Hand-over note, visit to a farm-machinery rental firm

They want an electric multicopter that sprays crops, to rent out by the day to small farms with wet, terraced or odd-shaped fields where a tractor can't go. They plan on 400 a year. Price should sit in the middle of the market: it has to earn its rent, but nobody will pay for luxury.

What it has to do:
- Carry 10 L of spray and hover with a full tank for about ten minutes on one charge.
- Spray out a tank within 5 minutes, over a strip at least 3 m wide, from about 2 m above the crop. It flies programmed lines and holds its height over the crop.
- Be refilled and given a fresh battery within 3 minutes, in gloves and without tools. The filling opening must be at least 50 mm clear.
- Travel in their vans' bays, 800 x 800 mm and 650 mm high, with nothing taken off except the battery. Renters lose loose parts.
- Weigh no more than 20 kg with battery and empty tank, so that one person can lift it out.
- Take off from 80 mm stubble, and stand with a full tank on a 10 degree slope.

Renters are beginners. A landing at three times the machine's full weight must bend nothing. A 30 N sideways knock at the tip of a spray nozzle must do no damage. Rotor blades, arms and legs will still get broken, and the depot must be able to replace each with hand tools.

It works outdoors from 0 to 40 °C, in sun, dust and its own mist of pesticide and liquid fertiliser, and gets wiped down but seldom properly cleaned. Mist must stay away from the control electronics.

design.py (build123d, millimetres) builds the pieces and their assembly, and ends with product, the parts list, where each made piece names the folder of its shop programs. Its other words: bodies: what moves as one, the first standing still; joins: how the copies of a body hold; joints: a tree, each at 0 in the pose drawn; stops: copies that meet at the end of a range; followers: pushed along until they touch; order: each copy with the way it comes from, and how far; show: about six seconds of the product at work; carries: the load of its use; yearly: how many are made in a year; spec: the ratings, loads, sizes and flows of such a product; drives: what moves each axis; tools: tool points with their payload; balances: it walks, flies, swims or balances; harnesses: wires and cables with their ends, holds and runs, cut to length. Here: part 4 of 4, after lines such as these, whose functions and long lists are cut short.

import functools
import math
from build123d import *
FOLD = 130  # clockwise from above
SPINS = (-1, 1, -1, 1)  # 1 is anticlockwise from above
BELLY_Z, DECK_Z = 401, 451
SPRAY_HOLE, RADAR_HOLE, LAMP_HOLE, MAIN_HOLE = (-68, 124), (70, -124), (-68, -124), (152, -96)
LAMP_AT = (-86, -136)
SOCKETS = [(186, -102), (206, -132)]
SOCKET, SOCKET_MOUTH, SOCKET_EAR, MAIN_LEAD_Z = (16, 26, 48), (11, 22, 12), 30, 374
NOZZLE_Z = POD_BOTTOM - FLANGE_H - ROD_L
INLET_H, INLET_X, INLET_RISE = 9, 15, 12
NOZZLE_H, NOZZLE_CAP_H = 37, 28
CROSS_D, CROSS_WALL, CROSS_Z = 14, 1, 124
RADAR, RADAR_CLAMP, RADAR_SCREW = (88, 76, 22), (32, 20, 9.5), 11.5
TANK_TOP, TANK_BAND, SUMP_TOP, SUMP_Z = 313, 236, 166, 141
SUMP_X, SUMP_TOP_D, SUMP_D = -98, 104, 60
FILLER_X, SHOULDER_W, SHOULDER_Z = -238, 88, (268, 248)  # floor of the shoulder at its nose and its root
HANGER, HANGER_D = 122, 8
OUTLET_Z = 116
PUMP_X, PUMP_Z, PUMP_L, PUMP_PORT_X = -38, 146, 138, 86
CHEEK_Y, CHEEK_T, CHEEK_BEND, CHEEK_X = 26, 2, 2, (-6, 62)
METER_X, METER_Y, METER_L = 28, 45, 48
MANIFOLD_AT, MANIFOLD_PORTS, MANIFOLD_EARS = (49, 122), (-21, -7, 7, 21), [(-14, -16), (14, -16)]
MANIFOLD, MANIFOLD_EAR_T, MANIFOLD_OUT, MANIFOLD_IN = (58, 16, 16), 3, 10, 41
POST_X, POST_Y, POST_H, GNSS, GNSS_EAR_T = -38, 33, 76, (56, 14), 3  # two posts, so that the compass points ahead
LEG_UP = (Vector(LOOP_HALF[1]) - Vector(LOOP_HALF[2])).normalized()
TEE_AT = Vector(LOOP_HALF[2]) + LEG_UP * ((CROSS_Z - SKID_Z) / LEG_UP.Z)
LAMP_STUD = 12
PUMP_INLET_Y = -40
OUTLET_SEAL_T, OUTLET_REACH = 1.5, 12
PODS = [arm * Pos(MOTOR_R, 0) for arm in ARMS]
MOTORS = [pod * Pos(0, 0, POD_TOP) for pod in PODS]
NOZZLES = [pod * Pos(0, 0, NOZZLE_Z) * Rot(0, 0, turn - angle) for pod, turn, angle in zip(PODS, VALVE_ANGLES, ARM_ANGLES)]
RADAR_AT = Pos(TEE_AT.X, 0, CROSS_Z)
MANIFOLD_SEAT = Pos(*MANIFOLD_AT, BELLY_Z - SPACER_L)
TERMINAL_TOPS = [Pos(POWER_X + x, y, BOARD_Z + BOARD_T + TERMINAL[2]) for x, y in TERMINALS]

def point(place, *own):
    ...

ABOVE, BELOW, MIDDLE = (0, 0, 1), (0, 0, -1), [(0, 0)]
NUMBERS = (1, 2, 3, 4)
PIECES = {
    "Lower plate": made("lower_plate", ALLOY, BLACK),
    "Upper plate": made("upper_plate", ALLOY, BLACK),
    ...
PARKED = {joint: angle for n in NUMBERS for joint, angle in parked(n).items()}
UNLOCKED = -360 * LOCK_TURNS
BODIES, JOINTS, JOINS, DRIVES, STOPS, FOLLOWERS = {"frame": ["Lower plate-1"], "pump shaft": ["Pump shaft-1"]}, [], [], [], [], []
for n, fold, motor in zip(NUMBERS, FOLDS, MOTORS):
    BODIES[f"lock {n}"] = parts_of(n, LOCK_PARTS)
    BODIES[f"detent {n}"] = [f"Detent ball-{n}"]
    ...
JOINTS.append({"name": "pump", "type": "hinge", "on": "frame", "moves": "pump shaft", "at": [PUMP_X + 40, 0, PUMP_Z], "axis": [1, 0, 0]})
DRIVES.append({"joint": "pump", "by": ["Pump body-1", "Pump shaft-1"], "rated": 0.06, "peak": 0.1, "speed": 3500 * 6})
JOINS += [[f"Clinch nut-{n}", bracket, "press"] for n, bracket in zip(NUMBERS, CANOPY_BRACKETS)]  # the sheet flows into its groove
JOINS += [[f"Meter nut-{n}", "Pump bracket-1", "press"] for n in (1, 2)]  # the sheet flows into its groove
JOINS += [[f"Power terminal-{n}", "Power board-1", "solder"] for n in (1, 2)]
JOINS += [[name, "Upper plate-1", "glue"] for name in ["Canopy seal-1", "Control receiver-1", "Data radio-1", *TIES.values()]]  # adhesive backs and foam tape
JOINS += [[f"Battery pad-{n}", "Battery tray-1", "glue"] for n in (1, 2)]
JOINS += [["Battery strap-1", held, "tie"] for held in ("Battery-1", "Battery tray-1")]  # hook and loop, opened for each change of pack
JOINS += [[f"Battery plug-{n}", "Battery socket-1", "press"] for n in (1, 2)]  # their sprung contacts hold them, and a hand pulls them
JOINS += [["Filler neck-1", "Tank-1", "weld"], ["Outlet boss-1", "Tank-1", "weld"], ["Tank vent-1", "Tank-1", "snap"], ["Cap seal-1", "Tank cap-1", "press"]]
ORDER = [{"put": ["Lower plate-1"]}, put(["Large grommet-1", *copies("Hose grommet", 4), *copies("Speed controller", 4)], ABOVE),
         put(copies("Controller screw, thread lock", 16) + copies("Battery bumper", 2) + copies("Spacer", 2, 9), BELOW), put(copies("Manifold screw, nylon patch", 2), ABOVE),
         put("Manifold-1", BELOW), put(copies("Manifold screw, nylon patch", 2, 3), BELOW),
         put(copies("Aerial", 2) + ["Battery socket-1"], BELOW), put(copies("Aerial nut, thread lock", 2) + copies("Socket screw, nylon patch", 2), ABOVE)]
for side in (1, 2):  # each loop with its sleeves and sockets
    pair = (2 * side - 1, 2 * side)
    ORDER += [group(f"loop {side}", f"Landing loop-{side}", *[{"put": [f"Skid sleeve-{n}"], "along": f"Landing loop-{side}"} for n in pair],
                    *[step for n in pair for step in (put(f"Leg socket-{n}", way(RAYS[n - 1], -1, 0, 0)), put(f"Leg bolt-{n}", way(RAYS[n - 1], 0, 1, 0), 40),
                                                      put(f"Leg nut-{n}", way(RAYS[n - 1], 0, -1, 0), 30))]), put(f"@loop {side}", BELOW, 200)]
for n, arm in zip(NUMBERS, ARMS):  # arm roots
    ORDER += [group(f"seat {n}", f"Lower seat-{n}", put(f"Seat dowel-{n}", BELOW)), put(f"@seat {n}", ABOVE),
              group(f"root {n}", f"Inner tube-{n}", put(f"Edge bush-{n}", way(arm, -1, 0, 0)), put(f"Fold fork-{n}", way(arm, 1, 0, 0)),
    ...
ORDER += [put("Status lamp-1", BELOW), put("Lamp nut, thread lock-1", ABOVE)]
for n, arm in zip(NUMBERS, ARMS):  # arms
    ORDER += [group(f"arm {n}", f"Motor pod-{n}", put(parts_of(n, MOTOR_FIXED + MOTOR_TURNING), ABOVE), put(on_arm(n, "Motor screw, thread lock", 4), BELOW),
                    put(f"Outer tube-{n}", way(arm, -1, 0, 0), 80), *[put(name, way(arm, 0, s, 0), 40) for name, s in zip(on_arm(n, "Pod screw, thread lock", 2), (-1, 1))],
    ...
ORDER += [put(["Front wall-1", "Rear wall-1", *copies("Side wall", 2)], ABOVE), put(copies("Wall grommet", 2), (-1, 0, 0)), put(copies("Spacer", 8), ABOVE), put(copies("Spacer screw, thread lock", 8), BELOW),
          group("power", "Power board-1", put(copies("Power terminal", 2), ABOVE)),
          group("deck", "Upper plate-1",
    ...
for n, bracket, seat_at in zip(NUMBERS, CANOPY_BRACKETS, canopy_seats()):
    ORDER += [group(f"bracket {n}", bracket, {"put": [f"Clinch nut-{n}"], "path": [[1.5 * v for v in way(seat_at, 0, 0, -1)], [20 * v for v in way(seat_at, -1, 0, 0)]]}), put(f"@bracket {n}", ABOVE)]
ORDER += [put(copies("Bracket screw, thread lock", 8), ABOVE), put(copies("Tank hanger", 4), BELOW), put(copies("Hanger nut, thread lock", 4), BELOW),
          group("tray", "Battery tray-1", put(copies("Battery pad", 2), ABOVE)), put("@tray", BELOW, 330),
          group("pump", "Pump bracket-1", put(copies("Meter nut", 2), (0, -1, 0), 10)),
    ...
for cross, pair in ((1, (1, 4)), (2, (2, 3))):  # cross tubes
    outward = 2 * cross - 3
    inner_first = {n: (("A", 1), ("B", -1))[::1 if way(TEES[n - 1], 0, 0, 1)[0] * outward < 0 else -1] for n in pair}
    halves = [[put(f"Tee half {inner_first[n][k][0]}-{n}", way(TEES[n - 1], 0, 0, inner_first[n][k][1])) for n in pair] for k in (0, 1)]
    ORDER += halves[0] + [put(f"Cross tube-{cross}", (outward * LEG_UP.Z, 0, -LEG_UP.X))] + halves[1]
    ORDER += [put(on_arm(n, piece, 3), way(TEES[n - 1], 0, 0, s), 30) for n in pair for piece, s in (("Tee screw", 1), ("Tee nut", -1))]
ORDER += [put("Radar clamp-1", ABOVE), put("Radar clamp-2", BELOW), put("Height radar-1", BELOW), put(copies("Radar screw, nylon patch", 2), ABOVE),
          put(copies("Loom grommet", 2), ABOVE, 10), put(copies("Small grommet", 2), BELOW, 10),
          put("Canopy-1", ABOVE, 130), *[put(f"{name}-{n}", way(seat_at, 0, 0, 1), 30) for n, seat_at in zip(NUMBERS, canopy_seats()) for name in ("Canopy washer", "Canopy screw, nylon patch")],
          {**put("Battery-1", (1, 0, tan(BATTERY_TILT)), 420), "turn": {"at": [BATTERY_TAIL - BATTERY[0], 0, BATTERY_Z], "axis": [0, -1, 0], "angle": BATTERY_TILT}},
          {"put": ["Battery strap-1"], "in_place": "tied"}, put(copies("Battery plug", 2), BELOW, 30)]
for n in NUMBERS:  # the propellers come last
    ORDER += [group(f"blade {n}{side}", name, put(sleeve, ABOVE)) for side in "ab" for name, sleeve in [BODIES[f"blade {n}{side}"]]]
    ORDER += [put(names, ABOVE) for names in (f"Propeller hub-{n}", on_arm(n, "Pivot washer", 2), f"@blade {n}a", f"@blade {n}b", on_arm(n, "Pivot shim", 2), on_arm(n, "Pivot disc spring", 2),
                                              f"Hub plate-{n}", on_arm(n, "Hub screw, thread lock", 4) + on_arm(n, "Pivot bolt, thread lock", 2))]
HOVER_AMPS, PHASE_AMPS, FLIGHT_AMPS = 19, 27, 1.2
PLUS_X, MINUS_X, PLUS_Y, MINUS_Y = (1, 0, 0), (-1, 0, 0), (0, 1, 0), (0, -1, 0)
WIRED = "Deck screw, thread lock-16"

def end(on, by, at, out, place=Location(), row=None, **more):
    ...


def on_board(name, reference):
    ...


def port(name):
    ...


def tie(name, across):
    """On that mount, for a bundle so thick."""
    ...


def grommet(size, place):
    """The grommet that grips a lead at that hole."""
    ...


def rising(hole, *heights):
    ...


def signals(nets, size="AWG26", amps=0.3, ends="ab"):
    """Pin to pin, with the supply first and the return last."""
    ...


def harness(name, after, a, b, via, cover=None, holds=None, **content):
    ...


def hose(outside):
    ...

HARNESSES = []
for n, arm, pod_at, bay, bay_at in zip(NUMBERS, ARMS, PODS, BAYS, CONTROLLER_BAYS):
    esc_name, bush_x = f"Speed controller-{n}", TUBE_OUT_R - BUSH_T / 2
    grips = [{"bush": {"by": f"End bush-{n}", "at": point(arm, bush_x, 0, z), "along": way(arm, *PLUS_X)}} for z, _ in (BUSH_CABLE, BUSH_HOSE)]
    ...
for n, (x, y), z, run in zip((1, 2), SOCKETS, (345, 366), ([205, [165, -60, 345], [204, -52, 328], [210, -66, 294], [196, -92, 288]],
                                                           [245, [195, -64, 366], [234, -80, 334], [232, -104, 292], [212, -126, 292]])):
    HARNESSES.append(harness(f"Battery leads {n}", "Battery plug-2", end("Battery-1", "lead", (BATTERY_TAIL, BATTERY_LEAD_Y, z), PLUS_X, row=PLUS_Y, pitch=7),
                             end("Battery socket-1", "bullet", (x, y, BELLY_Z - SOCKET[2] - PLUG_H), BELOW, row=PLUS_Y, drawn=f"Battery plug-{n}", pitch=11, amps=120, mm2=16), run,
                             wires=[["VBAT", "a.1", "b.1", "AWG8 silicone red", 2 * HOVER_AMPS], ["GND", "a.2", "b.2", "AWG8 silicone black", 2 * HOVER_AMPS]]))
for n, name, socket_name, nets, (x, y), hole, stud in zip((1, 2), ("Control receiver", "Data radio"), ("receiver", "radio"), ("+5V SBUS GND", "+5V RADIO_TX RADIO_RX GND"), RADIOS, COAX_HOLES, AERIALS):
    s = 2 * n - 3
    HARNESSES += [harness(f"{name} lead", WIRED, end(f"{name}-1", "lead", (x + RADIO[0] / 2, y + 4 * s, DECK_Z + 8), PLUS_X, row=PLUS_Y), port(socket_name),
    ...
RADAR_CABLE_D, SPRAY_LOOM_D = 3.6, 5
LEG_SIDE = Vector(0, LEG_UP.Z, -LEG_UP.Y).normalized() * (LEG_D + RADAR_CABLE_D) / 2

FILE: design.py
RADAR_TIES = {**{f"c{k}": {"tie": "Cross tube-2", "at": point(RADAR_AT, (CROSS_D + RADAR_CABLE_D) / 2, y, 0), "along": PLUS_Y} for k, y in ((1, -110), (2, -195))},
              **{f"l{k}": {"tie": "Landing loop-1", "at": list(TEE_AT + LEG_UP * up + LEG_SIDE), "along": list(LEG_UP)} for k, up in ((1, 70), (2, 215))},
              "floor": grommet("Small", RADAR_HOLE), "deck": grommet("Loom", RADAR_HOLE), "t1": tie("radar", RADAR_CABLE_D)}

HARNESSES += [
    {"name": "Main leads", "after": WIRED,
     "ends": {"socket": end("Battery socket-1", "lead", (SOCKETS[0][0] - SOCKET[0] / 2, SOCKETS[0][1], MAIN_LEAD_Z), MINUS_X, row=PLUS_Y, pitch=8),
              **{pole: end(f"Power terminal-{n}", "ring M5", (0, 0, 0), PLUS_X, at, ABOVE, mm2=16) for n, pole, at in zip((1, 2), ("plus", "minus"), TERMINAL_TOPS)}},
     "holds": {"deck": grommet("Main", MAIN_HOLE), "fork": {"at": [138, -56, 482], "along": [-0.6, 0.8, 0]}},
     "runs": [["socket", 94, *rising(MAIN_HOLE, BELLY_Z), "deck", 62, "fork"], ["fork", 56, "plus"], ["fork", 43, "minus"]],
     "wires": [["VBAT", "socket.1", "plus.1", "16 mm2 silicone red", 4 * HOVER_AMPS], ["GND", "socket.2", "minus.1", "16 mm2 silicone black", 4 * HOVER_AMPS]]},
    *[harness(f"{name} supply", WIRED, on_board("Power", outlet), on_board("Hub", inlet), [150, [40, 48 * s, 488], [0, 56 * s, 472], [-44, 48 * s, 488]], "twisted",
              wires=[[f"V{name.upper()}", "a.1", "b.1", "AWG22 silicone red", amps], ["GND", "a.2", "b.2", "AWG22 silicone black", amps]])
      for name, outlet, inlet, s, amps in (("Flight", "J6", "J1", -1, 0.2), ("Spray", "J7", "J7", 1, 1))],
    harness("Controller motor lead", WIRED, on_board("Hub", "J3"), port("motors"), [75, [-54, -20, 490], [-36, -20, 501]], wires=signals("+5V +5V M1 M2 M3 M4 GND GND", amps=FLIGHT_AMPS / 2)),
    harness("Controller spray lead", WIRED, on_board("Hub", "J4"), port("hub"), [75, [-54, 20, 490], [-36, 20, 501]], "twisted",
            wires=signals("+5V_AUX +5V_AUX VSENSE LAMP PUMP FLOW EMPTY CAN_H CAN_L GND GND", amps=FLIGHT_AMPS / 2)),
    harness("GNSS lead", WIRED, end("GNSS receiver-1", "lead", (POST_X + GNSS[0] / 2, 0, DECK_Z + POST_H + 4), PLUS_X, row=PLUS_Y), port("gnss"), [85, [12, 0, 522], [0, 0, 507], [-15, 0, 498]],
            wires=signals("+5V GNSS_TX GNSS_RX SCL SDA GND", "AWG28", 0.1)),
    harness("Lamp lead", WIRED, end("Status lamp-1", "lead", (*LAMP_AT, BELLY_Z + LAMP_STUD), ABOVE, row=PLUS_X), on_board("Hub", "J6"),
            [50, "deck", 112, [-72, -108, 478], [-85, -62, 488]], "twisted", {"deck": grommet("Signal", LAMP_HOLE)}, wires=signals("+5V_OUT LAMP GND", amps=0.1)),
    harness("Radar cable", "Radar screw, nylon patch-2", end("Height radar-1", "lead", (9, -RADAR[1] / 2, -RADAR_CLAMP[2] - 7), MINUS_Y, RADAR_AT), on_board("Hub", "J8"),
            [78, "c1", 86, "c2", 90, "l1", 146, "l2", 205, [176, -188, 362], [124, -160, 364], [80, -131, 374], "floor", 49, "deck", 112, [84, -120, 480], [104, -98, 472], "t1", 205,
             [30, -76, 462], [-30, -68, 478], [-66, -50, 504]], None, RADAR_TIES,
            cables=[{"kind": "4x0.08 screened cable", "d": RADAR_CABLE_D, "from": "a", "to": "b",
                     "cores": [["+5V_RADAR", "1", "1", "red", 0.3], ["CAN_H", "2", "2", "white", 0.05], ["CAN_L", "3", "3", "yellow", 0.05], ["GND", "4", "4", "black", 0.3]]}]),
    {"name": "Spray loom", "after": "Lug nut-4",
     "ends": {"pump": end("Pump body-1", "lead", (PUMP_X + 10, 19, PUMP_Z - 1), PLUS_Y, row=PLUS_X), "meter": end("Flow meter-1", "lead", (METER_X, CHEEK_Y + CHEEK_T + 28, PUMP_Z), PLUS_Y, row=PLUS_X),
              "driver": on_board("Hub", "J2"), "counter": on_board("Hub", "J5")},
     "holds": {"fork": {"at": [-72, 112, 190], "along": [-0.3, 0.8, 0.5]}, "hanger": {"tie": "Tank hanger-4", "at": [(HANGER_D + SPRAY_LOOM_D) / 2 - HANGER, HANGER, 350], "along": ABOVE},
               "floor": grommet("Small", SPRAY_HOLE), "deck": grommet("Loom", SPRAY_HOLE), "fan": {"at": [-98, 84, 490], "along": MINUS_Y}},
     "runs": [["pump", 125, [-52, 48, 146], "fork"], ["meter", 155, [8, 80, 150], [-44, 84, 146], "fork"], ["fan", 50, "driver"], ["fan", 50, "counter"],
              {"via": ["fork", 225, [-84, 158, 224], [-90, 168, 270], [-98, 162, 318], [-112, 132, 326], "hanger", 80, [-92, 123, 375], "floor"], "cover": "braid"},
              ["floor", 49, "deck", 76, [-82, 112, 484], "fan"]],
     "wires": signals("+VPUMP PUMP GND", "AWG22 silicone", 0.7, ("pump", "driver")) + signals("+5V_OUT FLOW EMPTY GND", amps=0.02, ends=("meter", "counter"))},
    harness("Suction hose", "Pump screw, nylon patch-4", end("Outlet collar-1", "fitting", (SUMP_X + OUTLET_REACH + 10, 0, OUTLET_Z), PLUS_X), end("Pump collar-1", "fitting", (PUMP_PORT_X, PUMP_INLET_Y, PUMP_Z), MINUS_Y),
            [240, [-30, -12, 115], [10, -55, 120], [50, -86, 134], [82, -68, 144]], cables=hose(10)),
    harness("Meter hose", "Flow meter-1", end("Pump body-1", "fitting", (PUMP_PORT_X - 14, METER_Y, PUMP_Z), MINUS_X), end("Flow meter-1", "fitting", (METER_X + METER_L / 2, METER_Y, PUMP_Z), PLUS_X),
            [20], cables=hose(8)),
    harness("Feed hose", "Lug nut-4", end("Flow meter-1", "fitting", (METER_X - METER_L / 2, METER_Y, PUMP_Z), MINUS_X),
            end("Manifold-1", "fitting", (-MANIFOLD_IN, 0, -MANIFOLD[2] / 2), MINUS_X, MANIFOLD_SEAT),
            [352, [-26, 58, 152], [-42, 100, 176], [-42, 152, 212], [-42, 170, 270], [-44, 164, 314], [-40, 140, 340], [-18, 124, 347]], cables=hose(8))]

PASSAGES = [(0, [FILLER_X, 0, TANK_TOP], [SUMP_X + OUTLET_REACH + 8, 0, OUTLET_Z]),
            (3, [PUMP_PORT_X, PUMP_INLET_Y + 2, PUMP_Z], [PUMP_PORT_X - 12, METER_Y, PUMP_Z]),
            (3, *[[METER_X + s * (METER_L / 2 - 2), METER_Y, PUMP_Z] for s in (1, -1)]),
            (3, point(MANIFOLD_SEAT, 2 - MANIFOLD_IN, 0, -MANIFOLD[2] / 2), point(MANIFOLD_SEAT, MANIFOLD_PORTS[-1], 0, MANIFOLD_OUT - 2)),
            (3, point(PODS[0], INLET_X, 0, NOZZLE_Z + INLET_RISE - 2), point(NOZZLES[0], 0, 0, -NOZZLE_H - 22))]

SHOW_TURNS = 6
SHOW = [{"move": {**{f"rotor {n}": SPINS[n - 1] * 360 * SHOW_TURNS + PARKED[f"rotor {n}"] for n in NUMBERS}, "pump": 360 * SHOW_TURNS}, "seconds": 3.5, "steady": True},
        {"move": {**{joint: angle for joint, angle in PARKED.items() if joint.startswith("blade")}, **{f"lock {n}": UNLOCKED for n in NUMBERS}}, "seconds": 1},
        {"move": {f"fold {n}": FOLD for n in NUMBERS}, "seconds": 1.2},
        {"move": {f"fold {n}": 0 for n in NUMBERS}, "seconds": 1},
        {"move": {**{joint: 0 for joint in PARKED if joint.startswith("blade")}, **{f"lock {n}": 0 for n in NUMBERS}}, "seconds": 0.8}]

product = {
    "name": "Agricultural crop spraying quadcopter drone, 10 L",
    "yearly": 400,
    "pieces": PIECES,
    "bodies": BODIES,
    "joins": JOINS,
    "joints": JOINTS,
    "stops": STOPS,
    "followers": FOLLOWERS,
    "drives": DRIVES,
    "tools": [{"on": "Tank-1", "at": [-19, 0, 255], "payload_kg": 10}],  # the middle of the liquid
    "balances": True,  # it flies
    "carries": [{"on": ["Tank-1"], "newtons": 100}],
    "harnesses": HARNESSES,
    "order": ORDER,
    "show": SHOW,
    "spec": {"grams": 14500,
             "volts": 44.4, "watts": 3400, "run_hours": 0.17, "rpm": 3000, "use": "aircraft, outdoor",
             "loads": [{"on": "Motor pod-1", "newtons": 160, "way": ABOVE, "at": point(MOTORS[0], 0, 0, 0)}],  # a motor's full thrust and a quarter more for gusts
             "flows": [{"of": "water", "bar": bar, "in": start, "out": outlet} for bar, start, outlet in PASSAGES]},
}
